To the design office,

We are a city housing company with 140 tower blocks. Parcels pile up in the lobbies, and our caretakers spend their mornings carrying them upstairs. We are preparing a tender for an indoor delivery robot that collects a locker box from a lobby station, rides the lift and hands the box over at a station upstairs. We expect to take 100 a year.

Box and parcels weigh up to 50 kg. The robot travels at 1 m/s and works six hours on a charge, at 130 W on average; our docks serve 48 V packs. It may be at most 1000 mm long, 700 wide and 1000 high, must turn on the spot within 1100 mm, and may weigh 90 kg empty, the limit of our service trolley. It meets ramps of 1 in 8 and lift sills with 35 mm gaps. Floors are mopped daily and parcels drip.

The stations exist. The box slides sideways on two rails, 50.8 mm wide at 277 mm centres, its floor 459 mm above ground, levelled within 3 mm. That floor has a latch hole and two cross slots, 20 and 124 mm from its inner face. A hand-over may take 15 s and must leave the box 10 mm clear of the deck. The docks expect two contact plates, 48 x 10 mm, one 36 mm above the other, on the right side, centred 181 mm above ground and 126 mm behind the middle.

Residents will lean on it, with up to 400 N. It must show them what it is about to do, stay below 55 dB(A) at 1 m, and meet ISO 3691-4. A caretaker must be able to push a dead one out of a lift.

Our ceiling is 14,000 euros each, with no more than 30,000 euros of tooling in the whole contract. We understand that you machine, weld, cut and form sheet and plastics, print, and assemble electronics, and that you buy in castings, mouldings, extrusions, forgings, gears and coatings.

Regards,
Procurement, Building Services

The designer's answer:

**1. What the ramp, the sill and the push demand**

I size for the heaviest permitted case: 90 kg empty plus 50 kg of load, 140 kg.
- Ramp of 1 in 8: 140 × 9.81 × 0.124 = 170 N. Rolling resistance at 2% adds 27 N, so the drive must give 197 N.
- Hand-over: a box sliding at a friction of 0.2 needs 50 × 9.81 × 0.2 = 98 N. At 459 mm above ground this heels the robot with 45 N m.
- Energy: six hours at 130 W is 780 Wh.

**2. Drive wheels in the middle, so that it turns in its own length**

Two driven wheels at one end would be simpler to load. With their axle 330 from the middle, however, the far end would sweep a circle of over 1600 mm. With the axle at the middle and a castor near each corner, the circle is 1037 mm over the corner pads.

Rigid middle wheels would lose the floor at the foot of a ramp, where the ground falls about 20 mm below the line between the castors. Each wheel therefore sits on a trailing arm that lets it drop 24 and rise 27 mm. The spring is compressed 39 mm at 8.3 N/mm, which is 325 N. Through the arm's lever of 106/198 that gives 174 N at the wheel, and the drive's own weight brings it to about 256 N.

The pivot lies only 45 mm above the floor and 198 mm ahead of the axle, so just 45/198 = 0.23 of the traction lifts the wheel when it brakes or reverses.

**3. Quiet hub motors, with brakes that a key can lift**

A worm gear would hold on a ramp for nothing, but nobody could push the dead robot. A spur or planetary gear adds noise. I take direct-drive hub motors and accept their price.
- Drive: 9.8 N m on a radius of 82.5 mm gives 119 N a wheel, 238 N together, against 197 N.
- Brakes: 16 N m each hold 388 N, against the ramp's 170 N. A key switch lifts them from a separate cell.
- Bearings: two 6003 in an aluminium spindle carry each wheel. The outer one stands almost exactly under the tyre's middle. A lip seal keeps mop water out of the drum.

**4. Small wheels for sills and for heeling**

A 75 mm castor sinks 4.3 mm into a 35 mm gap. Pairs of 90 mm acetal rollers, 3 mm above the floor between the castors, land before that.

Four similar wheels at the sides stand 1 mm clear. At an estimated 80 kg empty, the castors alone bear about 50 N m of heeling, little more than the transfer's 45. Beyond that the robot tips by 0.6 degrees until the side wheels land: 1 mm over the 93 mm between the outer edges of castors and side wheels. They are turned from acetal bar and run dry on plated steel axles.

**5. Two strokes to get the box off a narrow deck**

Powered rollers would need a drive under the whole box and many openings through which water gets into the deck. I let the box slide on low-friction tape on two square aluminium rails. A solenoid bolt on a belt-drawn carriage rises into the box's floor.

The box must move 559 mm. One stroke of that length would make the belt drive 89 mm longer and the robot about 707 mm wide over its pads, beyond the limit. The box's two slots solve this with a carriage stroke of 470 mm: the box moves 465 mm by one slot, then 94 mm by the other.

The gear motor's 60 rpm on a 20-tooth AT5 pulley gives 100 mm/s. Its force is rated at 150 N, which still moves the box at a friction of 0.31. Acetal noses at the rails' open ends ramp up 4 mm, for a station that stands 3 mm low. Half the box on that slope of 4 in 20 brings the pull to about 150 N at a friction of 0.2: all of the rated force, so anything rougher draws on the 220 N peak.

**6. Seeing under the box, and feeling what is missed**

One scanner on the mast would be blind behind the box. Two lidars stand at opposite corners in a slot between base and deck, where only a narrow core crosses. Depth cameras in mast and head watch for overhanging things. Two round displays and red corner lamps show what the robot intends.

The whole skirt is the bumper. It slides 40 mm fore and aft and trips after 4. Near obstacles the robot runs at 0.3 m/s: 9 mm pass during reaction and 19 mm while braking at 2.4 m/s², 32 mm in all. With a tyre friction of only 0.5 it brakes at about 1.8 m/s² and needs 38 mm. So the bumper's ends stand 45 mm ahead of the end covers and 43 mm ahead of the deck. Flush with the covers, it would let them meet a leg before it can yield, and when pressed in it would strike castors that have yet to swing round after a reversal. The 38 mm leave only 2 of the stroke, on an assumed grip and reaction time: both must be measured, and the 0.3 m/s lowered if either proves worse.

**7. A steel base and an aluminium deck**

The base is welded from 19 mm square steel tube on a 3 mm plate: cheap, stiff and low. Above it, weight counts against the trolley's limit, so plates, pillars and rails are aluminium. Four 25 mm risers carry the deck.

A person leaning on a front corner of the deck presses on a wing of the 12.7 mm mast plate. There, 400 N × 122 mm over a section about 51 wide gives 36 N/mm², or 43 across the riser's 9 mm hole, against a yield of about 240.

**8. Covers within 30,000 euros of tooling**

Injection moulds for covers of this size would use up the tooling money at 100 robots a year. So the shapes follow cheap processes:
- Bowed ends and lamp lenses: laser-cut sheet, bent hot over forms; hence one constant section from top to bottom.
- Shoulder, deck tray, deck shell and right panel: vacuum formed, with draft and rounded edges.
- Mast, head and small housings: sintered nylon, without tools, so that bosses and seats can be built in.
- Corner pads: pressed rubber, one mould for all four.

**9. How the rest is made**

- Frame tubes: sawn, welded and coated. Threads and reamed holes follow the welding.
- Straps, lidar seats and most plates: laser cut, bent where needed.
- Lugs, angle brackets and wheel posts: sawn from angle and flat bar.
- Spindles, drums, shafts and pillars: turned. Pivot and pulley blocks: milled.
- Bought: motors, brakes, castors, bearings, guide rail, belt, solenoids, sensors, battery and computing units.

**10. Cables and water**

The battery and the dock contacts each pass one pole of an isolator to the fused power board. Cables cross the waist only inside its core and climb inside the mast's spine. Wheel leads follow the arm to its pivot and hang free from there. The catch's lead runs in an energy chain.

Drips through the deck's 7 mm slot run between foam dams to drains, away from the boards. A 10 mm collar keeps water out of the electronics bay below.

**11. Assembly and service**

1. Weld and coat the frame; fit outriggers and complete drive units from below.
2. Strap in the battery; fit side panels, bumper ring and castors.
3. Equip the top plate on the bench and clamp it down with the risers.
4. Fit end covers, shoulder and waist covers.
5. Add the deck base with its transfer drive, then mast frame, deck shell and railed deck plate.
6. Close mast and head; test both stop channels with the wheels raised.

For service the straps are released from below, and the battery lifts over a frame tube and slides out at the rear.

**12. Check against the brief**

- Payload 50 kg, ramp: met by calculation. 1 m/s: met by calculation on dry, level floors, where 116 rpm gives 1.0 m/s; missed on ramps and damp floors, where braking sets a lower speed. The buyer must be asked whether slower running there, and none on damp ramps, will do; if not, the tyres need more grip. Reversing up the ramp needs a tyre friction of 0.42, and stopping on the way down more than 0.30: to be tested on damp floors.
- Six hours: 48 V × 20 Ah = 960 Wh, of which 81% is used; to be tested.
- Size: met, 940 × 618 × 889 mm over bumper, pads and head, within 1000 × 700 × 1000. Turning: met, 1037 mm of 1100.
- Mass: the target is 70 kg, but its parts add up to nearer 80. Both are below 90; to be weighed.
- Lift sills: to be tested.
- Hand-over: (465 + 104 + 94) / 100 = 6.6 s of travel and about 1 s for the bolts make about 8 s of the 15, and the box stands 14 mm clear, against 10. Met; repeatability with a heeling robot is to be tested.
- Station and dock interfaces: the sizes are met, with rails 50.8 wide at 277 centres, tapes 459 above ground, and contacts of 48 × 10, 36 apart, centred 181 up and 126 behind the middle; sliding across a 3 mm step in level is to be tested.
- Leaning, 400 N: pressed down on the deck's front corner, the mast plate holds by calculation; the formed shell is to be tested. The risers' joints under it are to be tested too. Against the head: missed. There 80 × 9.81 × 0.28 / 0.83 = 265 N at most tips the empty robot sideways over its side wheels, and about 300 N tips it lengthwise over its sill rollers. At the target of 70 kg, 400 N may push no higher than 70 × 9.81 × 0.28 / 400 = 0.48 m, and the deck's nose already reaches 0.475 m. So mast and head must go, and their displays, cameras and stop button move into a lower nose; what the cameras lose by it, and how high a light box may be leaned on, has to be worked out.
- Showing its intention: displays and corner lamps are there; whether residents understand them is to be tested, with the displays in their new place.
- Noise and drips: to be tested.
- ISO 3691-4: missed until the sides feel a touch and the head has gone; the rest of it is to be tested.
- Pushing a dead robot: provided for by the brake key; the push force is to be tested.
- Price and tooling: not costed; both must be, against 14,000 and 30,000 euros, before release. Bent, formed and printed covers and stock sections serve them.

Weak spots, none of which I accept yet:
- The head stands only about 30 mm behind the bumper's front, less than the 32 to 38 mm in which the robot stops, so it relies on sensors. It goes with the mast.
- The bumper slides only fore and aft; at the sides only the pads feel a touch. The sides need soft safety edges in the stop circuit, low on the skirt, within the 700 mm width and clear of the dock contacts and the station's rails, which yield by more than a turn takes to stop. Whether docks and stations leave room for them is to be checked.
- At the foot of a ramp the bumper's corner pads, 17 mm above the floor and 112 mm ahead of the castors' contact, clear the ground by only 17 − 112 / 8 = 3 mm, and somebody may step on the bumper's ledge. Both are to be tested.
- The full 2.4 m/s² stop at 140 kg needs a friction of about 0.7. Down a ramp, gravity takes 170 / 140 = 1.2 m/s² off any braking, so there and on damp floors the robot must run slower, at speeds set by braking tests. Merely not to slide down takes (170 − 27) / 2 = 72 N a wheel, a friction of 72 / (256 − 0.23 × 72) = 0.30, so it must keep off damp ramps until tests on them show clearly more.

The model that follows has neither the nose that replaces the mast nor the side edges yet. Both must be designed, and tested together with the bumper, before we release it for building. The slower speeds must be set before it drives among residents.

design.py (build123d, millimetres) builds the pieces and their assembly, and ends with product, the parts list, where each made piece names the folder of its shop programs. Its other words: bodies: what moves as one, the first standing still; joins: how the copies of a body hold; joints: a tree, each at 0 in the pose drawn; stops: copies that meet at the end of a range; couples: gears, screws, belts and cables; rolls: how it runs on the floor; springs: their two ends; cables: drawn only; order: each copy with the way it comes from, and how far; show: about six seconds of the product at work; along: threaded on before the wire is fixed; window: a spring in windows of both bodies; bends: pressed aside as the other moves; carries: the load of its use; yearly: how many are made in a year; spec: the ratings, loads, sizes and flows of such a product; drives: what moves each axis; tools: tool points with their payload; tolerances: datums, sizes and fits that matter, by piece. Part 1 of 6:

FILE: design.py
"""Indoor parcel carrier: two sprung hub drives, a lidar waist, a railed deck with box transfer, and a sensor mast. The front faces -y."""

import functools
import math

from build123d import *


# Plan of the base: bowed ends, round corners, straight sides
HALF_W, HALF_L, CORNER_R = 300, 425, 105
BOW_R, BOW_ANGLE = 1250, 5
WALL, SEAM = 3, 0.6  # covers, and the gap between two of them
SIDE_Y = 275  # seam between side panels and end covers
SKIRT_SEAM = 70  # angle round the corner, behind the pad
SKIRT_Z, PANEL_Z, BAND_Z, SHOULDER_Z, WAIST_Z = 45, 131, 231, 281, 300
SHOULDER_R, SHOULDER_HOLE = 17, (356, 580, 25)  # the opening lies inside the core
UPSTAND, UPSTAND_DRAFT = 10, 3  # a formed collar round that opening keeps water out of the upper bay
VENT_PITCH, VENT_Z, VENT_D = 13, 289, 3.5
LENS_Z, LENS_H, LENS_BACK, LENS_ANGLE = 256, 34, 6, 71  # centres of its round ends: before the corner, and round it
SONAR_Y, SONAR_D, SIDE_CAMERA_D, PORT_Z = (198, 236), 20, 18, 258
WINDOW_W, WINDOW_H, WINDOW_Z = 93, 36, 203
POCKET_Y, POCKET_Z, POCKET_DEEP, POCKET_MOUTH, POCKET_FLOOR = 126, 181, 11, (122, 84, 20), (84, 62, 9)
CONTACT_L, CONTACT_H, CONTACT_PITCH, CONTACT_SCREW = 48, 10, 36, (26, 8)
PRY_Y, PRY_Z, PRY_D = 271, (142, 223), 4  # two small holes at the rear seam of each side panel
PAD_W, PAD_H, PAD_Z, PAD_ANGLE, PAD_PROUD, PAD_WALL = 136, 108, 70, 56, 13, 4
PAD_STUDS, PAD_STUD_D, PAD_DRAFT = (57, 106), 8, 3.5
CORE_W, CORE_L, CORE_R, CORE_T, CORE_SEAM_Y, CORE_TOP = 414, 640, 30, 1.52, 241, 345.4
LIDAR_X, LIDAR_Y, LIDAR_GASKET = 227, 340, (6, 1.5)  # width and thickness of the flat collar at a lidar's foot

# Deck. A row is a level section: z, half width, front, start and end of the side, rear, width of the front and rear corners, bow of front and rear
TRAY_Z, TRAY_GAP, BASE_T, MEMBER_H, PLATE_T = 346, 4, 4.76, 44.45, 4.76
BASE_Z = TRAY_Z + WALL + TRAY_GAP
BASE_TOP = BASE_Z + BASE_T
SEAT_Z = BASE_TOP + MEMBER_H
DECK_Z = SEAT_Z + PLATE_T
TRAY_EDGE = [(365.2, 0), (363, 0.4), (359, 2), (355, 6), (351, 13), (348, 22), (346.5, 30), (TRAY_Z, 38)]  # height, inset
RIM_EDGE = [(366, 0), (372, 0.4), (378, 2), (386, 6), (394, 11.5), (399, 16), (401.4, 21), (SEAT_Z, 27)]
DECK_FLAT = 60  # the bow begins beside the mast
DECK_ROW = (301, -427, -307, 307, 427, 92, 92, 27, 27)
NOSE_ROWS = [(366, 301.3, -427.3, -307, -300, -262, 92, 30, 27, 0), (380, 300, -427, -310, -304, -274, 92, 28, 29, 0), (395, 296, -426.6, -317, -312, -288, 92, 28, 36, 0),
             (408, 289, -426.2, -324, -319, -296, 92, 30, 48, 0), (420, 275, -425.9, -329, -324, -300, 88, 34, 60, 0), (430, 250, -425.6, -334, -329, -304, 80, 40, 72, 0),
             (437, 210, -425.4, -340, -335, -309, 70, 44, 70, 0), (442, 160, -425.3, -350, -345, -316, 58, 44, 54, 0), (447, 120, -425.2, -366, -361, -328, 46, 40, 28, 0),
             (454, 97, -425, -383, -377, -341, 34, 33, 7, 0), (464, 89, -424.8, -393, -385, -350, 29, 29, 0, 0), (475, 85.5, -424.5, -396, -387, -355, 27, 28, 0, 0)]
DECK_HOLE, DECK_HOLE_Y = (536, 550, 12), 50  # under the deck plate
PLATE_HALF_W, PLATE_FRONT, PLATE_REAR, PLATE_R = 280, -292, 382, 90
DRAIN_AT, DRAIN_D, SEAM_HOLE_Z, SEAM_HOLE_D = (272, 350), 12, 471.5, 3
START_AT, START_SEAT, READER_AT, READER_SEAT = (-172, -350), 438, (200, -350), 439
SADDLE_AT, SADDLE, SADDLE_WALL, SADDLE_FLOOR, SADDLE_HOLES, SADDLE_PLAY = (228, -351), (42, 56), 4, 6, 14, 1  # a prop under each corner of the deck's nose, which lands on it at 20 N
RAIL_Y, RAIL_SIZE, RAIL_WALL, RAIL_X = (-129, 148), 50.8, 4.76, (-206, 260)
RAIL_NOSE, NOSE_RAMP, NOSE_PROUD, NOSE_SPIGOT = 22, (20, 4), 0.2, (18, 41, 16)  # the nose lifts a box that stands up to 3 low over the tape's end
ROLLER_X, ROLLER_OUT, ROLLER_D, ROLLER_H, ROLLER_GROOVE, FOOT_T, TAPE = -257, 9.5, 33, 22, (1.1, 0.6), 12, (45, 1)

# Mast and head
MAST_Z, MAST_FRONT, MAST_SPLIT, HEAD_Z, HEAD_W, HEAD_H = 475, -424.5, -391, 834, 336, 110
MAST_ROWS = [(MAST_Z + SEAM, *NOSE_ROWS[-1][1:]), (497, 83.5, MAST_FRONT, -397, -388, -359, 27, 27, 0, 0), (520, 82.4, MAST_FRONT, -398, -389, -361.5, 27, 27, 0, 0),
             *[(z, 82, MAST_FRONT, -398, -389, -362.5, 27, 27, 0, 0) for z in (555, 600, 645, 690, 725, 750)],
             (761, 83.5, MAST_FRONT, -398, -389, -362.5, 27, 27, 0, 0), (770, 89, -424.7, -398, -389, -362.5, 28, 27, 0, 0),
             (775.5, 96, -425.2, -398, -389, -362.5, 29, 27, 0, 0), (HEAD_Z - HEAD_H / 2 - 0.3, 103, -426, -398, -389, -362.5, 30, 27, 0, 0)]
HOOD_Z, HOOD_W, HOOD_H, HOOD_R = 731, 109, 64, 29
DEPTH_Z, DEPTH_W, DEPTH_H = 671.5, 95, 19
RANGE_Z, RANGE_PITCH, RANGE_D, RANGE_SINK = 621, 40, 17, 5
SPEAKER_Z = 552
FACE_Y, HEAD_SPLIT, HEAD_BACK, HEAD_BACK_R = -436, -426, -348, 39
FACE_Z, FACE_W, FACE_H, FACE_T = 832, 324, 92, 2
EYE_PITCH, EYE_D, IRIS_D, EYE_TICKS, HEAD_CAMERA_D = 232, 80, 48, 48, 15
POD_DEEP, FACE_BOSS = 16, 6
HEAD_STOP_ANGLES, HEAD_STOP_BOSS = (60, 20), 34  # round the left rear corner and up: beside the load, in reach of a palm
POD_AT, POD_FACING, POD_ALONG, POD_SIZE, POD_WINDOW = (154, -396, 797), (0.72, -0.2, -0.66), (-0.55, -0.74, -0.38), (60, 27, 34), (52, 20)
POD_LENS, POD_NOTCH = (-18, 11), (9, 3, 5)  # place along the window and diameter; place across the pod and size

# Frame
SHEET, TUBE, TUBE_WALL, TUBE_R, EDGE_GAP = 3.04, 19.05, 1.5, 3, 6
CHASSIS_Z, UPPER_Z, CHASSIS_CORNER = 96, 225, [(HALF_W - EDGE_GAP, 277), (200, 366)]  # the plate's ends stand back from the skirt by more than twice the bumper's stroke
FRAME_X, FRAME_Y, BEARER_Y, POST_X, RISER_Y, RISER_D, PILLAR_D, ACCESS_D = 262, 285, 198, 160, 250, 25, 12, 18
STUB_L, SILL_STUB_X, SLEEVE_D, SLEEVE_WALL, SLEEVE_HOLE = 70, 30, 12.7, 2, 13  # stubs carry castors and sill rollers; sleeves, welded in and dressed flush, keep the bolts from crushing the upper rails
WELL_X, WELL_Y, WELL_NOTCH = (108, 252), (-142, 112), (100, 56)  # the encoder ring rises into the notch
AIR_INLETS = [((0, -241), (200, 50)), ((0, 241), (276, 50)), ((0, 0), (120, 120)), ((168, 152), (100, 52)), *[((x, y), (80, 52)) for x in (-86, 86) for y in (-328, 328)]]
LUG_H, LUG_FOOT, LUG_W, LUG_T, LUG_HOLE, LUG_PITCH = 38.1, 22.225, 24, 4.76, 14, 12
BAND_LUG_BACK, COVER_LUG_W, COVER_LUG_H, COVER_LUG_Y, BAND_LUG_Y = 62, 20, 101.6, (-199, 0, 199), (-261, -40, 261)
HANGER_BACK, HANGER_H, HANGER_NUT, LUG_TAPE = 25, 88.9, (4, 5.4, 7.9), (66, 2)  # the end covers hang from the top plate; foam tape sets the side panels' lugs back from the skirt
CORE_END_X, CORE_SCREW_Z = 160, (8, 31)
BATTERY, MAT_W, MAT_T, MAT_SQUEEZE = (170, 365, 82), 40, 5, 1.7  # the straps press the foam by a third
BATTERY_PAD, BATTERY_PLAY, BATTERY_HANDLE = (120, 16, 8), 2, (110, 32, 11)  # foam at both ends takes up the scatter of frame and pack
STRAP_Y, STRAP_W, STRAP_T, STRAP_R, STRAP_HOLE, STRAP_END, CLINCH_D = 90, 25, 1.9, 2, 98, 106, 6.4
CONTACT_BLOCK, CONTACT_T, CONTACT_SINK = (66, 56, 5), 7.94, 3
TERMINAL_D, TERMINAL_FLANGE, TERMINAL_PLAY = 7, (11, 5), 0.1  # lug, bush and contact are clamped metal to metal, and the block is only caught between them

# Bumper. The skirts are bonded into one ring, which slides fore and aft under the covers; two preloaded springs centre it, and two switches open after 4 of its stroke.
# From 0.3 m/s, the speed near anything that a sensor sees, the loaded robot stops in 28 more (0.03 s, then 2.4 m/s2). Its ends stand further out than the covers by more than its stroke, so that these stay off a leg and the castors swing free.
BUMPER_STROKE, BUMPER_AHEAD, BUMPER_GAP, BUMPER_RIB_T, BUMPER_RIB_GAP, BUMPER_RIB_END, PAD_SWITCH_H = 40, 45, 1.5, 5, 3, 296, 6
SLIDE_X, SLIDE_INBOARD, SLIDE_L, SLIDE_T, SLIDE_PINS, SLIDE_PIN, SLIDE_PLAY, SLIDE_RELIEF_D, KEEPER = 281, 15, 344, 14.6, (-120, -32, 120), (4.3, 8, 15), 0.3, 6.5, (26, 264)
BUMPER_SPRING_D, BUMPER_SPRING_WIRE, BUMPER_SPRING_COILS, BUMPER_SPRING_FREE = 13, 1.2, 22, 100  # both together give 23 N at rest and 70 N at the stroke's end
BUMPER_SENSOR, BUMPER_SENSOR_AT, BUMPER_SENSOR_HOLES, BUMPER_LEAD_AT, MAGNET = (26, 28, 13), (250, 140), 7, (239, 174), (6, 3)

# Running gear
CASTOR_X, CASTOR_Y, CASTOR_D, CASTOR_W, CASTOR_WHEEL_W, CASTOR_TRAIL, CASTOR_HOLES, CASTOR_PLATE = 160, 330, 75, 62, 21.5, 26, 46, (60, 60, 2)
OUTRIGGER_D, CORNER_WHEEL_W, SILL_ROLLER_W, CORNER_POST_X, CORNER_WHEEL_Y, SILL_Y = 90, 48, 68, 227.5, 249, -322
CORNER_WHEEL_Z, SILL_Z = 46, 48  # the castors bear 50 N m of the transfer's heeling moment; 0.6 degrees later the corner wheels land, and all bear 75
CROWNS = 8, 16  # edge radii of corner wheels and sill rollers
WHEEL_POST, WHEEL_POST_HOLES, SILL_POST_T, SILL_POST_HOLES = (47.625, 64, 12.7), 30, 28.575, 15  # the rear pair of sill rollers is like the front one
WHEEL_AXLE, SILL_AXLE, AXLE_RECESS, SHIM_T, SHIM_WIDER, WHEEL_PLAY = (12, 11.5), (16, 15.2), (9, 6), 1, 6, 0.2  # diameter and DIN 471 groove; DIN 988 shims

# Hub drive; distances along the axle count from the robot's middle
TYRE_D, TYRE_W, TRACK, DRUM_D, DRUM_BORE = 165, 50, 440, 140, 126
ARM_AT, ARM_T, ARM_EDGE, ARM_NOSE, ARM_NOTCH = 178, 9.53, [(-66, 14), (-34, 50), (38, 59), (84, 23)], 20, 12
PIVOT_Y, PIVOT_Z, BUMP, DROOP = -198, 45, 8, 7
SPIGOT_D, SPIGOT_AT, FLANGE_END, SPINDLE_END, SPINDLE_MOUTH, SPINDLE_PCD, LEAD_R, LEAD_BORE, LEAD_BUSH_L = 47, 182, 200, 238, (47, 234), 88, 42, 13, 5
SEAL_BORE, SEAL_D, SEAL_W, SEAL_AT, SEAL_CONE = 110, 130, 12, 189, (5, 25)  # DIN 3760 A 110 x 130 x 12: it is pressed in last, over the spindle's cone
STATOR_AT, STATOR_L, STATOR_BORE, AIR_GAP_D = 205, 35, 56, 112
BEARING_AT, HUB_BEARING, PULLEY_BEARING, ROLLER_BEARING = (185, 216), (17, 35, 10, 22.8), (8, 22, 7, 12.5), (8, 16, 5, 10.6)  # 6003, 608, 688
HUB_AT, HUB_END, WEB_AT, DRUM_END, SHAFT_START, WASHER_T = 229, 244.5, 243.5, 248.5, 104.5, 2.5
HUB_STEPS = [(31, 236), (44, 241.5), (64, WEB_AT)]  # diameter and foot of each step of the drum's hub
KEY_L, KEY_AT, KEY_W, KEY_DEEP, KEYWAY = 14, (165, 237.1), (6, 5), (3.5, 3), (2.8, 2.3)  # DIN 6885: the brake's, and the drum's
BRAKE_D, BRAKE_L, BRAKE_PLATE, BRAKE_PCD, BRAKE_BORE, BRAKE_HUB, BRAKE_DISC, BRAKE_WASHER = 128, 48.4, 3, 112, 19, 34, (96, 9), (6.4, 12, 1.6)
RING_D, RING_BORE, READER_FACE, READER_SCREWS = 31.8, 12, 16.4, [(33.4, -14), (33.4, 14)]
ENCODER_EDGE = [(-64, 8), (-12, 16), (23, 59), (37, 52), (41, 18)]
BOSS_D, BOSS_COLLAR, BOSS_BORE, BOSS_L, PIVOT_X, PIVOT_D, EAR_T, EAR_PLAY = 25, 28, 14, 70, 172, 12, 12, 0.3
BLOCK_L, BLOCK_BRIDGE, BLOCK_UNDER, BLOCK_SCREWS, DOWEL = 50.8, 17.5, 13, (24, 19), (5, 12)
SPRING_Y, TAB_Z, TAB, TAB_FLOOR, TAB_SLOT, SEAT_FLANGE, STOP_RING, BUMP_GAP, ROD_L = -92, 65, (38, 38, 7.94), 6.35, (20, 11), 4, (9.8, 19, 11), 16, 60
SPRING_D, SPRING_WIRE, SPRING_COILS, SPRING_FREE = 31, 4, 16, 173  # 8.3 N/mm: each wheel presses the floor with 256 N, and the castors keep 270 N of the empty robot

# Upper bay. A unit is its place, its size, and its plugs on top
AIR_WINDOW, AIR_WINDOW_Y = (196, 196), 178  # under the electronics tray
E_TRAY, E_TRAY_Y, MOUNT_H, MOUNT_AT, EAR, EAR_SHEET, PLUG = (250, 236), 168, 15, (112, 100), 12, 2, 8
COMPUTER = (0, 215), (170, 120, 56), [(x, -50) for x in range(-77, 78, 14)]
ROUTER = (-55, 100), (76, 70, 26), [(x, 0) for x in range(-25, 21, 15)]
SWITCH = (55, 100), (76, 70, 24), [*[(x, 0) for x in range(-30, 31, 15)], (-20, 24)]
SERVO = (0, -10), (150, 96, 32), [*[(x, -35) for x in range(-60, 61, 20)], (-58, -15)]
IMU = (0, -125), (30, 24, 14), [(0, 0)]
SAFETY = (-65, -230), (126, 45, 60), [*[(x, y) for y in (-6, 6) for x in range(-56, 57, 14)], *[(x, 17) for x in (-49, 7, 35, -21)]]
CONTACTOR = (70, -230), (76, 45, 60), [(x, 0) for x in range(-28, 29, 14)]
PRECHARGE = (70, -190), (30, 16, 15), [(-7, 0), (7, 0)]
RELEASE_CELL = (-180, 150), (70, 36, 36), [(0, 0)]  # on the chassis plate, behind the right panel
CONVERTER = (230, 110), (100, 64, 24), [(x, 0) for x in range(-40, 36, 15)]
BOARD, BOARD_AT, BOARD_FEET_X, BOARD_FEET_Y, BOARD_T, STANDOFF_L = (130, 90), [(-85, -122), (85, -122)], (-60, 0, 60), (-40, 40), 1.6, 12  # fuses and sockets lie under the front window of the deck base
POWER_PLUGS = {"battery": (22, 30), "drive": (20, -29), "24 V": (44, -29), "12 V": (-16, -29), "charger": (-46, -29), "sense": (-43, 37)}
CONTROL_PLUGS = {**{name: (x, y) for y, names in ((-38, "right brake, left brake, right lamps, left lamps, right strip, left strip"), (38, "transfer, latch, catch, ends, box, start"))
                    for name, x in zip(names.split(", "), (-45, -30, -15, 15, 30, 45))},
                 **{name: (x, y) for x, names in ((-58, "inertial unit, sense, servo, computer"), (58, "range, right sonars, left sonars, supply")) for name, y in zip(names.split(", "), (-24, -8, 8, 24))},
                 "relay": (-22, 0), "brake relay": (-22, -15), "release": (0, -27)}
LAMP_BOARD, LAMP_ANGLE, LAMP_INSET, LAMP_HOLES, LAMP_STANDOFF_L, LAMP_PLUGS = (104, 24), 38, 35, 46, 25, [(-36, 7), (36, 7)]
FAN_AT, FAN_SIZE, FAN_T, FAN_HOLES, GRILLE = [(-75, -352), (75, 352)], 60, 25, 25, [(-22, 30), (-11, 52), (0, 57), (11, 52), (22, 30)]
GROMMETS, GROMMET_D = [(-122, -45), (122, -45), (0, 330), (0, -335), (-235, 125)], 30
LIDAR_Z, LIDAR_BASE, LIDAR_HOLES, SEAT_W, SEAT_WEB, SEAT_FOOT = 276, 60, 22, 56, 38, 26
REAR_X, REAR_Z, PANEL_HOLE, SWITCH_WELL, SWITCH_SINK = 85, 180, 22.3, (260, 80, 24), 42  # stop button, isolator and brake key, in IEC 60947-5-1 holes, sunk against knocks
ANTENNA_Y, STRIP_X, STRIP_L, STRIP_LEAD_Y = 60, 216, 500, 240
SENSOR = (50, 22, 12)  # the radar behind the front window, and the docking sensor behind the band over the contacts
LEAD_HOLE, PLUG_HOLE = 12, 16  # each passes the plug of its lead

# Inside the deck
BASE, BASE_Y, BASE_R, BASE_WINDOWS = (570, 627), 51.5, 70, [((0, -212), (180, 24)), ((0, -120), (330, 96)), ((0, 128), (320, 104)), ((0, 295), (260, 96)), ((-230, -120), (50, 96)), ((-215, 130), (70, 90))]
DAM, DAM_X, DAM_Y, NOTCH_X, NOTCH_Y, GUTTER_DRAIN = (570, 9, 5.5), 181, (-65, 69), 232, (6, 35), (250, 20)  # what passes the slot's seal runs between two dams to the notches under the pulleys, and out through the tray
WINDOW_DAM_X = 172  # two short dams close the window over the boards between the gutter and the front cross member
MEMBER_Y, MEMBER_W, MEMBER_L, MEMBER_SCREW_X, PILLAR_HOLE = (-185, 204), 25.4, 480, (-170, 0, 170), 12.5
PILLARS, PILLAR_FOOT, TRAY_SCREWS = [(x, y) for x in (-235, 235) for y in (-242, 340)], 15.5, [(x, y) for x in (-191, 191) for y in (-215, -33, 285)]
BELT_Y, BELT_Z, BELT_TEETH, PULLEY_TEETH, BELT_PITCH, BELT_W, BELT_BACK, BELT_ROOT, BELT_TOOTH = 26, 378, 234, 20, 5, 10, 0.9, 0.6, 1.8  # AT5, from the pitch line
PULLEY_SEAT_D, PULLEY_SHOULDER = 21.99, 2  # K7 for two 608, set in retaining compound
IDLER_FOOT, IDLER_HOLES, IDLER_PLAY, JACK_X, JACK_BAR, JACK_L = (58, 10.5), (38, 49), (13, 2.5), -190, 12.7, 25  # the idler slides in to take the belt, and a jack screw tensions it
IDLER_PINS, IDLER_PIN, IDLER_GROOVE, IDLER_GROOVE_AT = (2, 53), (4, 8), (4.1, 3.6), 19  # its groove runs on two pins, which keep it square within 0.12 degrees
PULLEY_AT, PULLEY_BLOCK, BLOCK_AT, BLOCK_HOLES, MOTOR_PCD, MOTOR_SHAFT_L = 12.5, (30, 24, 35), 36.5, 9, 28, 20
COUPLING_AT, COUPLING_L, COUPLING_HUB, SHAFT_SHORT = 64, 30, 10, 0.5  # both shafts end inside the hubs, short of the spider
GUIDE_Y, GUIDE_H, GUIDE_L, CARRIAGE_L, CARRIAGE_HOLES, STROKE = -8, 13, 515, 45.4, 10, 470
CATCH_L, CATCH_FOOT, CATCH_TOWER, CATCH_WEB_Y, CATCH_SHELF, CATCH_TEETH, CLAMP_W, CLAMP_HOLE, BELT_SQUEEZE = 35, 5, (4.5, 29), (9.5, 14), 5, 7, 26, 9.5, 0.1
CATCH_ARM_T, CATCH_ARM_Z, CATCH_ARM_HOLES, CATCH_REACH = 4.76, (420, 442), [(x, z) for x in (-11, 11) for z in (383.5, 394.5)], 110  # the arm carries the bolt out past the deck's edge
ARM_DUCT, TOWER_NOTCH = (5, 389, 425), (6.35, 390)  # the catch's lead is bedded flush in a slit of the arm where it passes the seal, and leaves by a notch in the tower
CATCH_SOLENOID, CATCH_LIFT, CATCH_BOLT_L, CATCH_STROKE, SOLENOID_HOLES = (50, 30, 38), 3, 42, 20, 18
CHAIN_Y, CHAIN_W, CHAIN_H, CHAIN_PITCH, CHAIN_LINKS, CHAIN_END, CHAIN_END_AT, CHAIN_HOLES, CHAIN_SPACER = -52, 10, 8, 10, 24, 16, 17, 4, (3.2, 6, 12)  # energy chain, bend radius 15
TROUGH, TROUGH_END, TROUGH_SCREW_X = (15.875, 12.7, 2), 275, 245
SLOT_L, SLOT_W, SLOT_SEAL, GUIDE_SCREW_X, END_SWITCH_AT = 524, 7, (530, 16, 0.5), range(-250, 201, 50), (225, -33)
END_POST, END_BUFFER = (4.3, 8, 15), (8.05, 10, 14)  # an end stop is a steel post in a bonded rubber tube, which the carriage's end face meets
LATCH_X, LATCH, LATCH_STROKE, RAIL_SCREW_X, RAIL_DOWEL_X, RAIL_HOLE_X = 190, (50, 36, 45), 10, (-175, -30, 130, 235), (-150, 90), -161
BOX_STOP, BOX_STOP_AT, BOX_STOP_HOLES, BOX_BUFFERS, BOX_HIGH = (72, 38.1, 76.2, 6.35), (262, -64), (22, 26), 29, 64
SOCKET, SOCKET_HOLES, SOCKET_PINS, SOCKET_LEAD = (42, 16, 8), 16, (5, 5, 5.5), (208, -64)  # count, pitch and length of the pins, which the box presses in by 1.5
SPINE_W, SPINE_BACK, SPINE_FRONT, SPINE_Z = 126, -372, -404, (372, 815)
MAST_BAR, MAST_PLATE_T, SPINE_PLATE, SPINE_PLATE_Z = (350, 50), 12.7, (112, 52, 6.35), 401
MAST_WING = [(128, -270), (206, -350), (206, -380), (250, -380), (250, -322), (170, -240)]  # from a front riser out under a saddle
FOOT, FOOT_WALL, FOOT_SCREWS, SPINE_SCREWS = (110, 76.2, 57.15), 12.7, [(x, y) for x in (-42, 42) for y in (-342, -308)], [(x, z) for x in (-44, 44) for z in (392, 417)]
MAST_SCREWS, NECK_SCREWS, HEAD_SCREWS, HEAD_JOINT = [(x, z) for x in (-44, 44) for z in (500, 645)], [(-40, 803), (40, 803)], [(x, z) for x in (-90, 90) for z in (806, 862)], -406
CAMERA, CAMERA_HOLES, CAMERA_TILT, TILTED_AT, HUB_Z = (99, 25, 25), 22.5, 35, (-392, 744), 787

# Worked out from the sizes above
BAND_TOP = SHOULDER_Z - SEAM / 2
CORNER_X = HALF_W - CORNER_R
CORNER_Y = (BOW_R - CORNER_R - CORNER_X * math.sin(math.radians(BOW_ANGLE))) / math.cos(math.radians(BOW_ANGLE)) - BOW_R + HALF_L
FLOOR_Z, TOP_Z, AXLE_Z = CHASSIS_Z + SHEET, UPPER_Z + SHEET, TYRE_D / 2
BEARER_Z, E_TRAY_Z = FLOOR_Z + TUBE, TOP_Z + MOUNT_H
ARM_END, BRAKE_AT, ARM_L = ARM_AT + ARM_T, ARM_AT - BRAKE_PLATE, math.hypot(PIVOT_Y, AXLE_Z - PIVOT_Z)
ENCODER_AT, TO_PIVOT = BRAKE_AT - BRAKE_L - SHEET, (0, PIVOT_Y / ARM_L, (PIVOT_Z - AXLE_Z) / ARM_L)
BLOCK_W = BOSS_L + 2 + EAR_PLAY + 2 * EAR_T
SEAT_TOP = UPPER_Z - TUBE
SPRING_Z = TAB_Z + TAB_FLOOR / 2
SEAT_BOTTOM = SPRING_Z + BUMP_GAP + STOP_RING[2]
SPRING_L = SEAT_TOP - SEAT_FLANGE - SPRING_Z
PULLEY_X, PITCH_R = (BELT_TEETH - PULLEY_TEETH) * BELT_PITCH / 4, PULLEY_TEETH * BELT_PITCH / (2 * math.pi)
ROLLER_Y = (RAIL_Y[0] - ROLLER_OUT, RAIL_Y[1] + ROLLER_OUT)
WEB_Y, CAMERA_BACK = SPINE_BACK - SHEET, MAST_FRONT + WALL + 0.1 + CAMERA[2]
TYRE_AT, CARRIAGE_Z = (TRACK - TYRE_W) / 2, BASE_TOP + GUIDE_H
SHELF_Z, BATTERY_TOP = BELT_Z + PITCH_R + BELT_BACK - BELT_SQUEEZE, FLOOR_Z + MAT_T - MAT_SQUEEZE + BATTERY[2]
CLAMP_SCREW_Y, CATCH_ARM_Y = (BELT_Y - CLAMP_HOLE, BELT_Y + CLAMP_HOLE), GUIDE_Y + CATCH_ARM_T / 2
CATCH_AT, RAIL_TOP = (STROKE / 2 - CATCH_REACH, CATCH_ARM_Y + CATCH_SOLENOID[1] / 2, DECK_Z + CATCH_LIFT), DECK_Z + RAIL_SIZE
FOOT_Z, IDLER_Y = BASE_TOP + MAST_PLATE_T, BLOCK_AT + PULLEY_BLOCK[1] / 2
SHAFT_END, MOTOR_Y = COUPLING_AT + COUPLING_HUB - SHAFT_SHORT, COUPLING_AT + COUPLING_L - COUPLING_HUB + SHAFT_SHORT + MOTOR_SHAFT_L
SKIRT_TOP, SLIDE_Z = PANEL_Z - BUMPER_GAP, CHASSIS_Z - SLIDE_PIN[2]
SPRING_WINDOW, BUMPER_SPRING_Z = (SLIDE_PINS[0] + SLIDE_PIN[1] / 2, SLIDE_PINS[1] - SLIDE_PIN[1] / 2), SLIDE_Z + SLIDE_T / 2
BUMPER_SPRING_L = SPRING_WINDOW[1] - SPRING_WINDOW[0]
DRIVER_Z, CHAIN_BEND_X = CARRIAGE_Z + CATCH_FOOT, STROKE / 2 + CHAIN_END_AT + CHAIN_END / 2
CHAIN_LOW, CHAIN_HIGH, CHAIN_START = BASE_TOP + TROUGH[2], DRIVER_Z + STRAP_T + CHAIN_SPACER[2], CHAIN_BEND_X - CHAIN_LINKS * CHAIN_PITCH - CHAIN_END


LOW, HIGH = (Align.CENTER, Align.CENTER, Align.MIN), (Align.CENTER, Align.CENTER, Align.MAX)


def sin(a):
    return math.sin(math.radians(a))


def cos(a):
    return math.cos(math.radians(a))


def four(x, y):
    return [(-x, -y), (x, -y), (-x, y), (x, y)]


def on_corner(angle, inset=0, z=0, back=0):
    """A plane on the skin of the front left corner, its z outward and its y up; angle 0 faces the front. back: further along the flat before the corner."""
    out, along = Vector(sin(angle), -cos(angle), 0), Vector(cos(angle), sin(angle), 0)
    return Plane(Vector(CORNER_X, -CORNER_Y, z) + out * (CORNER_R - inset) - along * back, along, out)


def plan(inset, ahead=0):
    """The base seen from above. ahead: both ends stand so much further out."""
    tip, bow, further = (0, inset - HALF_L - ahead), BOW_R - inset, Vector(0, -ahead, 0)
    with BuildSketch() as sketch:
        with BuildLine():
            crown = RadiusArc(tip, (bow * sin(BOW_ANGLE), tip[1] + bow * (1 - cos(BOW_ANGLE))), -bow)
            flat = Line(crown @ 1, on_corner(BOW_ANGLE, inset).origin + further)
            corner = RadiusArc(flat @ 1, on_corner(90, inset).origin + further, inset - CORNER_R)
            Line(corner @ 1, (HALF_W - inset, 0))
            mirror(about=Plane.YZ)
            mirror(about=Plane.XZ)
        make_face()
    return sketch.sketch


def end_wall(z0, z1, angle=None, outer=0, inner=WALL):
    """The front wall between two heights. It runs round both corners as far as angle, or on to the side seams."""
    with BuildSketch() as sketch:
        add(plan(outer))
        add(plan(inner), mode=Mode.SUBTRACT)
        if angle:
            far = on_corner(angle, -100).origin
            Polygon((-CORNER_X, -CORNER_Y), (-far.X, far.Y), (-far.X, -2 * HALF_L), (far.X, -2 * HALF_L), (far.X, far.Y), (CORNER_X, -CORNER_Y), align=None, mode=Mode.INTERSECT)
        else:
            with Locations((0, -SIDE_Y - SEAM / 2)):
                Rectangle(3 * HALF_W, HALF_L, align=(Align.CENTER, Align.MAX), mode=Mode.INTERSECT)
    with BuildPart() as wall:
        extrude(sketch.sketch.moved(Pos(0, 0, z0)), amount=z1 - z0, dir=(0, 0, 1))
    return wall.part


def lens_shape(grow, outer, inner):
    """The round-ended strip of the front left lamp, between two insets."""
    ends = [on_corner(BOW_ANGLE, outer, LENS_Z, LENS_BACK), on_corner(LENS_ANGLE, outer, LENS_Z)]
    with BuildPart() as strip:
        with BuildSketch(Plane.XY.offset(LENS_Z)):
            with BuildLine():
                for inset in (outer, inner):
                    start = on_corner(BOW_ANGLE, inset).origin
                    Line(on_corner(BOW_ANGLE, inset, 0, LENS_BACK).origin, start)
                    RadiusArc(start, on_corner(LENS_ANGLE, inset).origin, inset - CORNER_R)
                Line(*[on_corner(BOW_ANGLE, inset, 0, LENS_BACK).origin for inset in (outer, inner)])
                Line(*[on_corner(LENS_ANGLE, inset).origin for inset in (outer, inner)])
            make_face()
        extrude(amount=LENS_H / 2 + grow, both=True)
        with BuildSketch(*ends):
            Circle(LENS_H / 2 + grow)
        extrude(amount=outer - inner)
    return strip.part


def even(rows, count):
    """Rows at even steps, on curves that pass through the given ones and never overshoot them."""
    steps = [math.hypot(b[0] - a[0], max(abs(v - u) for u, v in zip(a[1:6], b[1:6]))) ** 0.5 for a, b in zip(rows, rows[1:])]
    rates = [[(v - u) / h for u, v in zip(a, b)] for a, b, h in zip(rows, rows[1:], steps)]
    slopes = [rates[0], *([2 * p * q / (p + q) if p * q > 0 else 0 for p, q in zip(a, b)] for a, b in zip(rates, rates[1:])), rates[-1]]
    out = []
    for i in range(count):
        s, k = i * sum(steps) / (count - 1), 0
        while k < len(steps) - 1 and s > steps[k]:
            s, k = s - steps[k], k + 1
        t, h = s / steps[k], steps[k]
        out.append([(1 + 2 * t) * (1 - t) ** 2 * a + t * (1 - t) ** 2 * h * p + t * t * (3 - 2 * t) * b + t * t * (t - 1) * h * q for a, b, p, q in zip(rows[k], rows[k + 1], slopes[k], slopes[k + 1])])
    return out


def section(z, half, front, side0, side1, rear, round0, round1, bow0, bow1):
    """Points round one row: eight runs of eight, for the ends, corners and sides."""
    def end(tip, side, wide, bow):
        run = [((half - wide) * (k / 4 - 1), 1) for k in range(8)] + [(half - wide + wide * sin(k * 11.25), cos(k * 11.25)) for k in range(9)]
        run = [(-x, full) for x, full in run[:8:-1]] + run
        return [Vector(x, side + (tip - side + bow * (max(0, abs(x) - DECK_FLAT) / (half - DECK_FLAT)) ** 2) * full, z) for x, full in run]

    nose, tail = end(front, side0, round0, bow0), end(rear, side1, round1, -bow1)[::-1]
    return [*nose, *(nose[-1] + (tail[0] - nose[-1]) * (k / 8) for k in range(1, 8)), *tail, *(tail[-1] + (nose[0] - tail[-1]) * (k / 8) for k in range(1, 8))]


def body(rows, wall=0, past=(0, 0), count=12):
    """A smooth solid through level rows. With wall: the room inside it, whose first and last rows move by past along z."""
    grid = [section(*row) for row in even(rows, count)]
    rising, wires = math.copysign(1, rows[-1][0] - rows[0][0]), []
    for j, loop in enumerate(grid):
        if wall:
            below, above = grid[max(j - 1, 0)], grid[min(j + 1, count - 1)]
            loop = [p - ((loop[(i + 1) % 64] - p).normalized() + (p - loop[i - 1]).normalized()).cross(above[i] - below[i]).normalized() * wall * rising for i, p in enumerate(loop)]
            if j in (0, count - 1):
                loop = [Vector(p.X, p.Y, grid[j][0].Z + past[j > 0]) for p in loop]
        wires.append(Wire([Edge.make_spline((loop + loop[:1])[k:k + 9], parameters=list(range(9))) for k in range(0, 64, 8)]))
    return Solid.make_loft(wires)


def inset_rows(edge, short=0):
    half, front, side0, side1, rear, round0, round1, bow0, bow1 = DECK_ROW
    return [(z, half - d, front + d + short, side0 + short, side1, rear - d, round0 - 0.9 * d, round1 - 0.9 * d, bow0, bow1) for z, d in edge]


def facing(at, way, x_dir=None):
    """A place whose z points that way."""
    return Plane(origin=at, x_dir=x_dir, z_dir=way).location


def turned(places):
    """Places, and the same half a turn round the robot's middle."""
    return [Rot(0, 0, a) * place for a in (0, 180) for place in places]


def on_bow(x, z, inset=0):
    """A plane on the skin of the bowed front."""
    a = math.degrees(math.asin(x / BOW_R))
    out = Vector(sin(a), -cos(a), 0)
    return Plane(Vector(0, BOW_R - HALF_L, z) + out * (BOW_R - inset), (cos(a), sin(a), 0), out)


def corners(angle, inset=0, z=0, back=0):
    """on_corner at all four: front left, front right, rear right, rear left."""
    p = on_corner(angle, inset, z, back)
    return turned([p.location, facing((-p.origin.X, p.origin.Y, z), (-p.z_dir.X, p.z_dir.Y, 0), (p.x_dir.X, -p.x_dir.Y, 0))])


def pads_at(z):
    """Places of the corner pads, which stand out with the bumper; in the order of corners."""
    return turned([Pos(0, -BUMPER_AHEAD, 0) * place for place in corners(PAD_ANGLE, 0, z)[:2]])


def on_side(side, y, z, inset=0):
    """A place on the skin of the right (-1) or left (1) side, its z outward and its y up."""
    return facing((side * (HALF_W - inset), y, z), (side, 0, 0), (0, side, 0))


def side_lugs(ys, z, inset):
    """Feet of the lugs inside the right side and the left side."""
    return [on_side(side, y, z, inset) for side in (-1, 1) for y in ys]


def mirrored(points):
    """Points of the left side, and before them their fellows on the right."""
    return [(s * x, y) for s in (-1, 1) for x, y in points]


def spots(places, *offset):
    """Where a point of each place lies in plan."""
    return [tuple((place * Pos(*offset)).position)[:2] for place in places]


def polar(r, angles):
    return [(r * cos(a), r * sin(a)) for a in angles]


def ears(places, unit):
    """Screw holes in the two ears of a boxed unit."""
    return [p for s in (-1, 1) for p in spots(places, s * (unit[1][0] + EAR) / 2, 0, 0)]


def down(points, z):
    """Places at one height; a screw there points down."""
    return [Pos(x, y, z) for x, y in points]


def up(points, z):
    return [Pos(x, y, z) * Rot(180, 0, 0) for x, y in points]


def across(points, y, way):
    """Places (x, z) on an upright plane."""
    return [facing((x, y, z), way, LEFT) for x, z in points]


def revolved(*profile):
    """A turned shape from its (radius, z) outline."""
    with BuildPart() as part:
        with BuildSketch(Plane.XZ):
            Polygon(*profile, align=None)
        revolve(axis=Axis.Z)
    return part.part


def tube_profile(bore, outside, length, edge=0.3):
    r, q = bore / 2, outside / 2
    return [(r + edge, 0), (q - edge, 0), (q, edge), (q, length - edge), (q - edge, length), (r + edge, length), (r, length - edge), (r, edge)]


def ring(bore, outside, length, edge=0.2):
    return revolved(*tube_profile(bore, outside, length, edge))


@functools.cache
def blind(d, depth):
    """A tapped blind hole going down from z = 0, with the tap drill's run-out and point."""
    core = CORE[d]
    return revolved((0, 0), (d / 2, 0), (d / 2, -depth), (core / 2, -depth), (core / 2, -depth - d / 2), (0, -depth - d / 2 - 0.3 * core))


CORE = {3: 2.5, 4: 3.3, 5: 4.2, 6: 5, 8: 6.8}  # tap drills
CLEAR = {3: 3.4, 4: 4.5, 5: 5.5, 6: 6.6, 8: 9}
SINK = {d: round(2.24 * d, 2) for d in CLEAR}  # countersinks for ISO 10642
UP, DOWN, AHEAD, BEHIND, LEFT, RIGHT = (0, 0, 1), (0, 0, -1), (0, -1, 0), (0, 1, 0), (1, 0, 0), (-1, 0, 0)

COVER_LUGS, BAND_LUGS = side_lugs(COVER_LUG_Y, FLOOR_Z, WALL + LUG_TAPE[1]), side_lugs(BAND_LUG_Y, TOP_Z, WALL) + corners(BOW_ANGLE, WALL, TOP_Z, BAND_LUG_BACK)
HANGERS = [place * Rot(0, 0, 180) for place in corners(BOW_ANGLE, WALL, UPPER_Z, HANGER_BACK)]
COVER_SCREWS, BAND_SCREWS, HANGER_SCREWS = (spots(places, 0, 0, -LUG_HOLE) for places in (COVER_LUGS, BAND_LUGS, HANGERS))
SLIDES = [Pos(-SLIDE_X, 0, SLIDE_Z + SLIDE_T) * Rot(0, 180, 0), Pos(SLIDE_X, 0, SLIDE_Z)]
SLIDE_SCREWS, BUMPER_HOLES = mirrored([(SLIDE_X, y) for y in SLIDE_PINS]), mirrored([BUMPER_LEAD_AT])
BUMPER_SENSOR_SCREWS = mirrored([(BUMPER_SENSOR_AT[0], BUMPER_SENSOR_AT[1] + s * BUMPER_SENSOR_HOLES) for s in (-1, 1)])
MAGNET_AT = facing((-SLIDE_INBOARD, BUMPER_SENSOR_AT[1], SLIDE_T / 2), LEFT)
STUBS = [(x, math.copysign(FRAME_Y + (TUBE + STUB_L) / 2, y)) for x, y in four(CASTOR_X, CASTOR_Y) + four(SILL_STUB_X, -SILL_Y)]
SLEEVES_Y = (-RISER_Y, SPRING_Y, RISER_Y)
CORE_BRACKETS = turned([facing((CORE_T - CORE_W / 2, -CORE_SEAM_Y, WAIST_Z), RIGHT, AHEAD), facing((CORE_END_X, CORE_T - CORE_L / 2, WAIST_Z), AHEAD, LEFT)])
SHOULDER_SCREWS = spots(CORE_BRACKETS, 0, 0, -LUG_HOLE)
LAMPS = [p * Rot(-90, 0, 0) for p in corners(LAMP_ANGLE, LAMP_INSET, UPPER_Z)]
LAMP_SCREWS = [p for x in (-LAMP_HOLES, LAMP_HOLES) for p in spots(LAMPS, x, 0, 0)]
BOARD_FEET = [(x, y) for y in BOARD_FEET_Y for x in BOARD_FEET_X]
BOARD_SCREWS = [(x + u, y + v) for x, y in BOARD_AT for u, v in BOARD_FEET]
LIDARS = turned([Pos(LIDAR_X, -LIDAR_Y, LIDAR_Z)])
SEAT_SCREWS = [(8 - SEAT_WEB - SEAT_FOOT, y) for y in (-18, 18)]
LIDAR_SEAT_SCREWS = [p for at in SEAT_SCREWS for p in spots(LIDARS, *at, 0)]
CONVERTERS, IMU_AT = [Pos(CONVERTER[0][0], s * CONVERTER[0][1], TOP_Z) * Rot(0, 0, 90) for s in (-1, 1)], Pos(*IMU[0], TOP_Z) * Rot(0, 0, 90)
UNIT_SCREWS = [*[p for unit in (SERVO, SAFETY, CONTACTOR, PRECHARGE) for p in ears([Pos(*unit[0])], unit)], *ears([IMU_AT], IMU), *ears(CONVERTERS, CONVERTER)]
TRAY_UNIT_SCREWS, CELL_SCREWS = [p for unit in (COMPUTER, ROUTER, SWITCH) for p in ears([Pos(*unit[0])], unit)], ears([Pos(*RELEASE_CELL[0])], RELEASE_CELL)
RISERS, SPRINGS, STRAP_SCREWS = four(POST_X, RISER_Y), [(-POST_X, SPRING_Y), (POST_X, SPRING_Y)], four(STRAP_HOLE, STRAP_Y)
FAN_SCREWS = [(x + s * FAN_HOLES, y + s * FAN_HOLES) for x, y in FAN_AT for s in (-1, 1)]
MOUNTS = [(x, y + E_TRAY_Y) for x, y in four(*MOUNT_AT)]
CASTORS = four(CASTOR_X, CASTOR_Y)
CASTOR_SCREWS = [(x + u, y + v) for x, y in CASTORS for u, v in four(CASTOR_HOLES / 2, CASTOR_HOLES / 2)]
OUTRIGGERS = [facing((x, y, CORNER_WHEEL_Z), (math.copysign(1, x), 0, 0), (0, math.copysign(1, x), 0)) for x, y in four(CORNER_POST_X, CORNER_WHEEL_Y)]
SILLS = [facing((0, y, SILL_Z), LEFT, BEHIND) for y in (SILL_Y, -SILL_Y)]
SILL_SIDES = [p * Rot(0, a, 0) * Pos(0, 0, SILL_POST_T / 2) for p in SILLS for a in (180, 0)]
SILL_POST_SCREWS = four(WHEEL_POST_HOLES / 2, SILL_POST_HOLES / 2)
POST_SCREWS = [p for x in (-1, 1) for p in spots(OUTRIGGERS, x * WHEEL_POST_HOLES / 2, 0, WHEEL_POST[2] / 2)] + [p for u, v in SILL_POST_SCREWS for p in spots(SILLS, u, 0, v)]
PIVOTS, BLOCK_DOWELS = [Pos(s * PIVOT_X, PIVOT_Y, PIVOT_Z) * Rot(0, 0, a) for s, a in ((-1, 180), (1, 0))], [(0, s * BLOCK_SCREWS[1]) for s in (-1, 1)]
PIVOT_SCREWS, PIVOT_DOWELS = ([p for place in PIVOTS for at in points for p in spots([place], *at, 0)] for points in (four(*BLOCK_SCREWS), BLOCK_DOWELS))
HUBS = [facing((0, 0, AXLE_Z), (s, 0, 0), TO_PIVOT) for s in (-1, 1)]  # right, left: z runs out along the axle, x toward the pivot
SPINDLE_SCREWS, BRAKE_SCREWS = polar(SPINDLE_PCD / 2, (45, 135, 225, 315)), polar(BRAKE_PCD / 2, (60, 180, 300))
SPINDLES = [hub * Rot(0, 0, a) for hub, a in zip(HUBS, (90, -90))]  # x runs up, to the motor's lead
PULLEY_BLOCK_SCREWS = [(PULLEY_X + x, IDLER_Y) for x in (-BLOCK_HOLES, BLOCK_HOLES)] + [(JACK_X, IDLER_Y + y) for y in (-BLOCK_HOLES, BLOCK_HOLES)]
IDLER_SCREWS, IDLER_DOWELS = [(x - PULLEY_X, IDLER_Y) for x in IDLER_HOLES], [(x - PULLEY_X, BLOCK_AT + IDLER_GROOVE_AT) for x in IDLER_PINS]
CHAIN_ENDS = [Pos(CHAIN_START + CHAIN_END / 2, CHAIN_Y, CHAIN_LOW), Pos(CHAIN_BEND_X - CHAIN_END / 2, CHAIN_Y, CHAIN_HIGH)]  # fixed and moving
CHAIN_SCREWS, DRIVER_SCREWS = ([p for s in (-1, 1) for p in spots([end], s * CHAIN_HOLES, 0, 0)] for end in CHAIN_ENDS)

CARRIAGE_SCREWS = [(x, GUIDE_Y + y) for x, y in four(CARRIAGE_HOLES, CARRIAGE_HOLES)]
SADDLE_SCREWS = mirrored([(SADDLE_AT[0], SADDLE_AT[1] + s * SADDLE_HOLES) for s in (-1, 1)])
NOSE_SCREW_X = RAIL_X[0] + NOSE_SPIGOT[0] / 2
NOSE_SCREWS = [(NOSE_SCREW_X, y) for y in RAIL_Y]
WINDOW_DAM_Y = MEMBER_Y[0] + MEMBER_W / 2, DAM_Y[0] - DAM[1] / 2
MOTOR_BRACKET_SCREWS = [(PULLEY_X + x, MOTOR_Y - LUG_HOLE) for x in (-BLOCK_HOLES, BLOCK_HOLES)]
END_SWITCHES = [(s * END_SWITCH_AT[0], END_SWITCH_AT[1]) for s in (-1, 1)]
END_SWITCH_SCREWS = [(x + u, y - 3) for x, y in END_SWITCHES for u in (-9, 9)]
BUFFERS = [(s * (STROKE + CARRIAGE_L + END_BUFFER[1]) / 2, GUIDE_Y) for s in (-1, 1)]
STRIP_LEADS, GUTTER_DRAINS = [(s * STRIP_X, STRIP_LEAD_Y) for s in (-1, 1)], [(s * GUTTER_DRAIN[0], GUTTER_DRAIN[1]) for s in (-1, 1)]
MEMBER_SCREWS = [(x, y) for y in MEMBER_Y for x in MEMBER_SCREW_X]
RAIL_SCREWS, RAIL_DOWELS = [(x, y) for y in RAIL_Y for x in RAIL_SCREW_X], [(x, y) for y in RAIL_Y for x in RAIL_DOWEL_X]
FOOT_SCREW = (20, -16)  # second screw of a roller foot, from the roller's axis
ROLLER_FOOT_SCREWS = [(ROLLER_X + FOOT_SCREW[0], y + s * FOOT_SCREW[1]) for s, y in zip((-1, 1), ROLLER_Y)]
STOP_AT = facing((*BOX_STOP_AT, DECK_Z), LEFT, BEHIND)
STOP_FACE = STOP_AT * Pos(0, BOX_HIGH, -BOX_STOP[3]) * Rot(0, 180, 0)  # it looks at the box
BOX_STOP_SCREWS = [p for s in (-1, 1) for p in spots([STOP_AT], s * BOX_STOP_HOLES[0], 0, -BOX_STOP_HOLES[1])]
LATCH_SCREWS = [(LATCH_X + s * SOLENOID_HOLES, RAIL_Y[0]) for s in (-1, 1)]
CATCH_SOLENOID_HOLES = [(s * SOLENOID_HOLES - CATCH_REACH, sum(CATCH_ARM_Z) / 2) for s in (-1, 1)]
POCKET_AT, REAR_PORTS = on_side(-1, POCKET_Y, POCKET_Z), [Rot(0, 0, 180) * on_bow(0, REAR_Z, SWITCH_SINK).location * Pos(x, 0) for x in (0, REAR_X, -REAR_X)]
RADAR_AT, DOCKING_AT = on_bow(0, WINDOW_Z - 2, WALL + 3 + SENSOR[2]).location, on_side(-1, POCKET_Y, PORT_Z, WALL + SENSOR[2])
CONTACTS = [(0, s * CONTACT_PITCH / 2) for s in (-1, 1)]
TILTED = Plane((0, *TILTED_AT), LEFT, (0, -cos(CAMERA_TILT), -sin(CAMERA_TILT))).location
PODS = [facing((s * POD_AT[0], *POD_AT[1:]), way := Vector(s * POD_FACING[0], *POD_FACING[1:]), way.cross(Vector(s * POD_ALONG[0], *POD_ALONG[1:]).cross(way))) for s in (-1, 1)]
EYES = [facing((s * EYE_PITCH / 2, FACE_Y + FACE_T, FACE_Z), AHEAD, LEFT) for s in (-1, 1)]
FACE_SCREWS = [(s * EYE_PITCH / 2, FACE_Z + v) for s in (-1, 1) for v in (-33, 33)] + [(u, FACE_Z) for u in (-14, 14)]
RANGE_SCREWS = [(u, RANGE_Z) for u in (-40, 40)]
HEAD_STOP = (Pos((HEAD_W - HEAD_H) / 2, HEAD_BACK - HEAD_BACK_R, HEAD_Z) * Rot(0, -HEAD_STOP_ANGLES[1], 0) * Pos(HEAD_H / 2 - HEAD_BACK_R, 0, 0)
             * facing((0, 0, 0), (sin(HEAD_STOP_ANGLES[0]), cos(HEAD_STOP_ANGLES[0]), 0), UP) * Pos(0, 0, HEAD_BACK_R))
PANEL_PORTS = [REAR_PORTS[0], HEAD_STOP, REAR_PORTS[1], Pos(*START_AT, START_SEAT), REAR_PORTS[2]]  # two stop buttons, isolator, start button, brake key
PULLEYS = [facing((s * PULLEY_X, 0, BELT_Z), BEHIND, UP) for s in (1, -1)]  # driven and idle: z runs along y, x up
ROLLERS = down([(ROLLER_X, y) for y in ROLLER_Y], DECK_Z + FOOT_T)
CASTOR_AT = [place * Rot(0, 0, 90) for place in down(CASTORS, CHASSIS_Z)]


# Covers of the base
def make_end_skirt():
    with BuildPart() as skirt:
        add(end_wall(SKIRT_Z, SKIRT_TOP, SKIRT_SEAM))
        for d, z in (*[(PAD_STUD_D, z) for z in PAD_STUDS], (6, sum(PAD_STUDS) / 2)):  # studs of the pads, and the bumper switch's lead
            with Locations(*corners(PAD_ANGLE, 0, z)[:2]):
                Cylinder(d / 2, 4 * WALL, mode=Mode.SUBTRACT)
    return skirt.part


def make_side_skirt():
    far, y = on_corner(SKIRT_SEAM + 0.3, -100).origin - Vector(0, BUMPER_AHEAD, 0), CORNER_Y + BUMPER_AHEAD
    with BuildPart() as skirt:
        with BuildSketch(Plane.XY.offset(SKIRT_Z)):
            add(plan(0, BUMPER_AHEAD))
            add(plan(WALL, BUMPER_AHEAD), mode=Mode.SUBTRACT)
            Polygon((CORNER_X, -y), (far.X, far.Y), (far.X, -far.Y), (CORNER_X, y), align=None, mode=Mode.INTERSECT)
        extrude(amount=SKIRT_TOP - SKIRT_Z)
    return skirt.part


def chassis_outline():
    half = [(x, -y) for x, y in CHASSIS_CORNER[::-1]] + CHASSIS_CORNER
    with BuildSketch() as outline:
        Polygon(*half, *[(-x, -y) for x, y in half], align=None)
    return outline.sketch


def make_bumper_rib():
    """It stiffens an end skirt and ties it to both side skirts; the key reaches the end cover's screws through it"""
    with BuildSketch() as passage:
        add(chassis_outline())
        offset(amount=BUMPER_RIB_GAP)
    with BuildSketch() as outline:
        add(plan(WALL + 0.05, BUMPER_AHEAD))
        with Locations((0, -BUMPER_RIB_END)):
            Rectangle(3 * HALF_W, HALF_L, align=(Align.CENTER, Align.MAX), mode=Mode.INTERSECT)
        add(passage.sketch, mode=Mode.SUBTRACT)
    return plate(outline.sketch, BUMPER_RIB_T, [(LEAD_HOLE, HANGER_SCREWS[:2])])


SLIDE_RELIEFS = mirrored([(BUMPER_SPRING_D / 2 + SLIDE_PLAY, y + s * SLIDE_RELIEF_D / 2) for y, s in zip(SPRING_WINDOW, (1, -1))])


def slide_openings():
    """The spring's window, the slot of the two pins that stand at its ends, and the slot of the third pin."""
    with BuildSketch() as window:
        with Locations((0, sum(SPRING_WINDOW) / 2)):
            Rectangle(BUMPER_SPRING_D + 2 * SLIDE_PLAY, BUMPER_SPRING_L)
    openings = [window.sketch]
    for first, last in (SLIDE_PINS[:2], 2 * SLIDE_PINS[2:]):
        with BuildSketch() as slot:
            with Locations((0, (first + last) / 2)):
                SlotOverall(last - first + 2 * BUMPER_STROKE + SLIDE_PIN[1], SLIDE_PIN[1] + 2 * SLIDE_PLAY, rotation=90)
        openings.append(slot.sketch)
    return openings


def make_bumper_slide():
    """It is bonded edgewise to a side skirt, and turned over for the other side; x counts from the pins"""
    with BuildPart() as slide:
        with BuildSketch():
            with Locations((-SLIDE_INBOARD, 0)):
                Rectangle(HALF_W - WALL - SLIDE_X + SLIDE_INBOARD, SLIDE_L, align=(Align.MIN, Align.CENTER))
            add(slide_openings(), mode=Mode.SUBTRACT)
            with Locations(*SLIDE_RELIEFS):
                Circle(SLIDE_RELIEF_D / 2, mode=Mode.SUBTRACT)
        extrude(amount=SLIDE_T)
        with Locations(MAGNET_AT):
            Cylinder(MAGNET[0] / 2 + 0.05, MAGNET[1], align=LOW, mode=Mode.SUBTRACT)
    return slide.part


def make_slide_keeper():
    with BuildSketch() as outline:
        RectangleRounded(*KEEPER, 6)
    return plate(outline.sketch, SHEET, [(CLEAR[4], [(0, y) for y in SLIDE_PINS])])


def make_bumper_spring():
    with BuildPart() as spring:
        Cylinder(BUMPER_SPRING_D / 2, BUMPER_SPRING_L, align=LOW)
        Hole(BUMPER_SPRING_D / 2 - BUMPER_SPRING_WIRE)
    return spring.part


def make_front_cover():
    with BuildPart() as cover:
        add(end_wall(PANEL_Z, BAND_Z - SEAM))
        with BuildSketch(on_bow(0, WINDOW_Z)):
            RectangleRounded(WINDOW_W, WINDOW_H, 15)
        extrude(amount=-3 * WALL, mode=Mode.SUBTRACT)
    return cover.part


def make_rear_cover():
    with BuildPart() as cover:
        add(end_wall(PANEL_Z, BAND_Z - SEAM))
        with BuildSketch(on_bow(0, REAR_Z)):
            RectangleRounded(*SWITCH_WELL)
        extrude(amount=-5 * WALL, mode=Mode.SUBTRACT)
    return cover.part


def make_switch_well():
    """The recess of the rear stop button, the isolator and the brake key; its flange is bonded behind the cover"""
    w, h, r = SWITCH_WELL

    def prism(grow, deep):
        with BuildSketch(on_bow(0, REAR_Z, -2)) as outline:
            RectangleRounded(w + 2 * grow, h + 2 * grow, r + grow)
        return extrude(outline.sketch, amount=-2 - deep, mode=Mode.PRIVATE)

    with BuildPart() as well:
        add(prism(-0.4, SWITCH_SINK + WALL) & end_wall(PANEL_Z, BAND_Z, 45, 0, 2 * SWITCH_SINK))
        add(prism(4, SWITCH_SINK) & end_wall(PANEL_Z, BAND_Z, 45, WALL + 0.1, 2 * WALL))
        add(prism(-WALL, SWITCH_SINK), mode=Mode.SUBTRACT)
        with Locations(on_bow(0, REAR_Z, SWITCH_SINK)):
            with GridLocations(REAR_X, 0, 3, 1):
                Hole(PANEL_HOLE / 2, WALL)
    return well.part


def pocket(grow):
    """The charging pocket, as it sinks into the panel from z = 0."""
    slope = math.atan2((POCKET_MOUTH[1] - POCKET_FLOOR[1]) / 2, POCKET_DEEP)
    wider = grow * math.tan(math.pi / 4 - slope / 2)
    with BuildPart() as hollow:
        for (w, h, r), z in ((POCKET_MOUTH, 0), (POCKET_FLOOR, -POCKET_DEEP)):
            with BuildSketch(Plane.XY.offset(z - grow)):
                RectangleRounded(w + 2 * wider, h + 2 * wider, r + wider)
        loft()
        fillet(hollow.edges().group_by(Axis.Z)[0], 3 + grow)
    return hollow.part


PRY_HOLES = [(POCKET_Y - PRY_Y, z - POCKET_Z) for z in PRY_Z]


def make_right_panel():
    """Its origin lies in the middle of the pocket's mouth."""
    with BuildPart() as panel:
        with Locations((POCKET_Y, (PANEL_Z + BAND_Z - SEAM) / 2 - POCKET_Z)):
            Box(2 * SIDE_Y - SEAM, BAND_Z - SEAM - PANEL_Z, WALL, align=HIGH)
        add(pocket(WALL))
        add(pocket(0), mode=Mode.SUBTRACT)
        with Locations(*CONTACTS):
            Hole(7)  # room for the contacts' terminals
        with Locations(*four(*CONTACT_SCREW)):
            Hole(CLEAR[3] / 2)
        with Locations(*PRY_HOLES):
            Hole(PRY_D / 2)
    return panel.part


def left_panel_flat():
    with BuildSketch() as flat:
        Rectangle(2 * SIDE_Y - SEAM, BAND_Z - SEAM - PANEL_Z)
        with Locations((-100, 0), (100, 0)):  # cooling air
            with GridLocations(0, 10, 1, 5):
                SlotOverall(90, 4, mode=Mode.SUBTRACT)
        with Locations(*[(PRY_Y, z - (PANEL_Z + BAND_Z - SEAM) / 2) for z in PRY_Z]):
            Circle(PRY_D / 2, mode=Mode.SUBTRACT)
    return flat.sketch
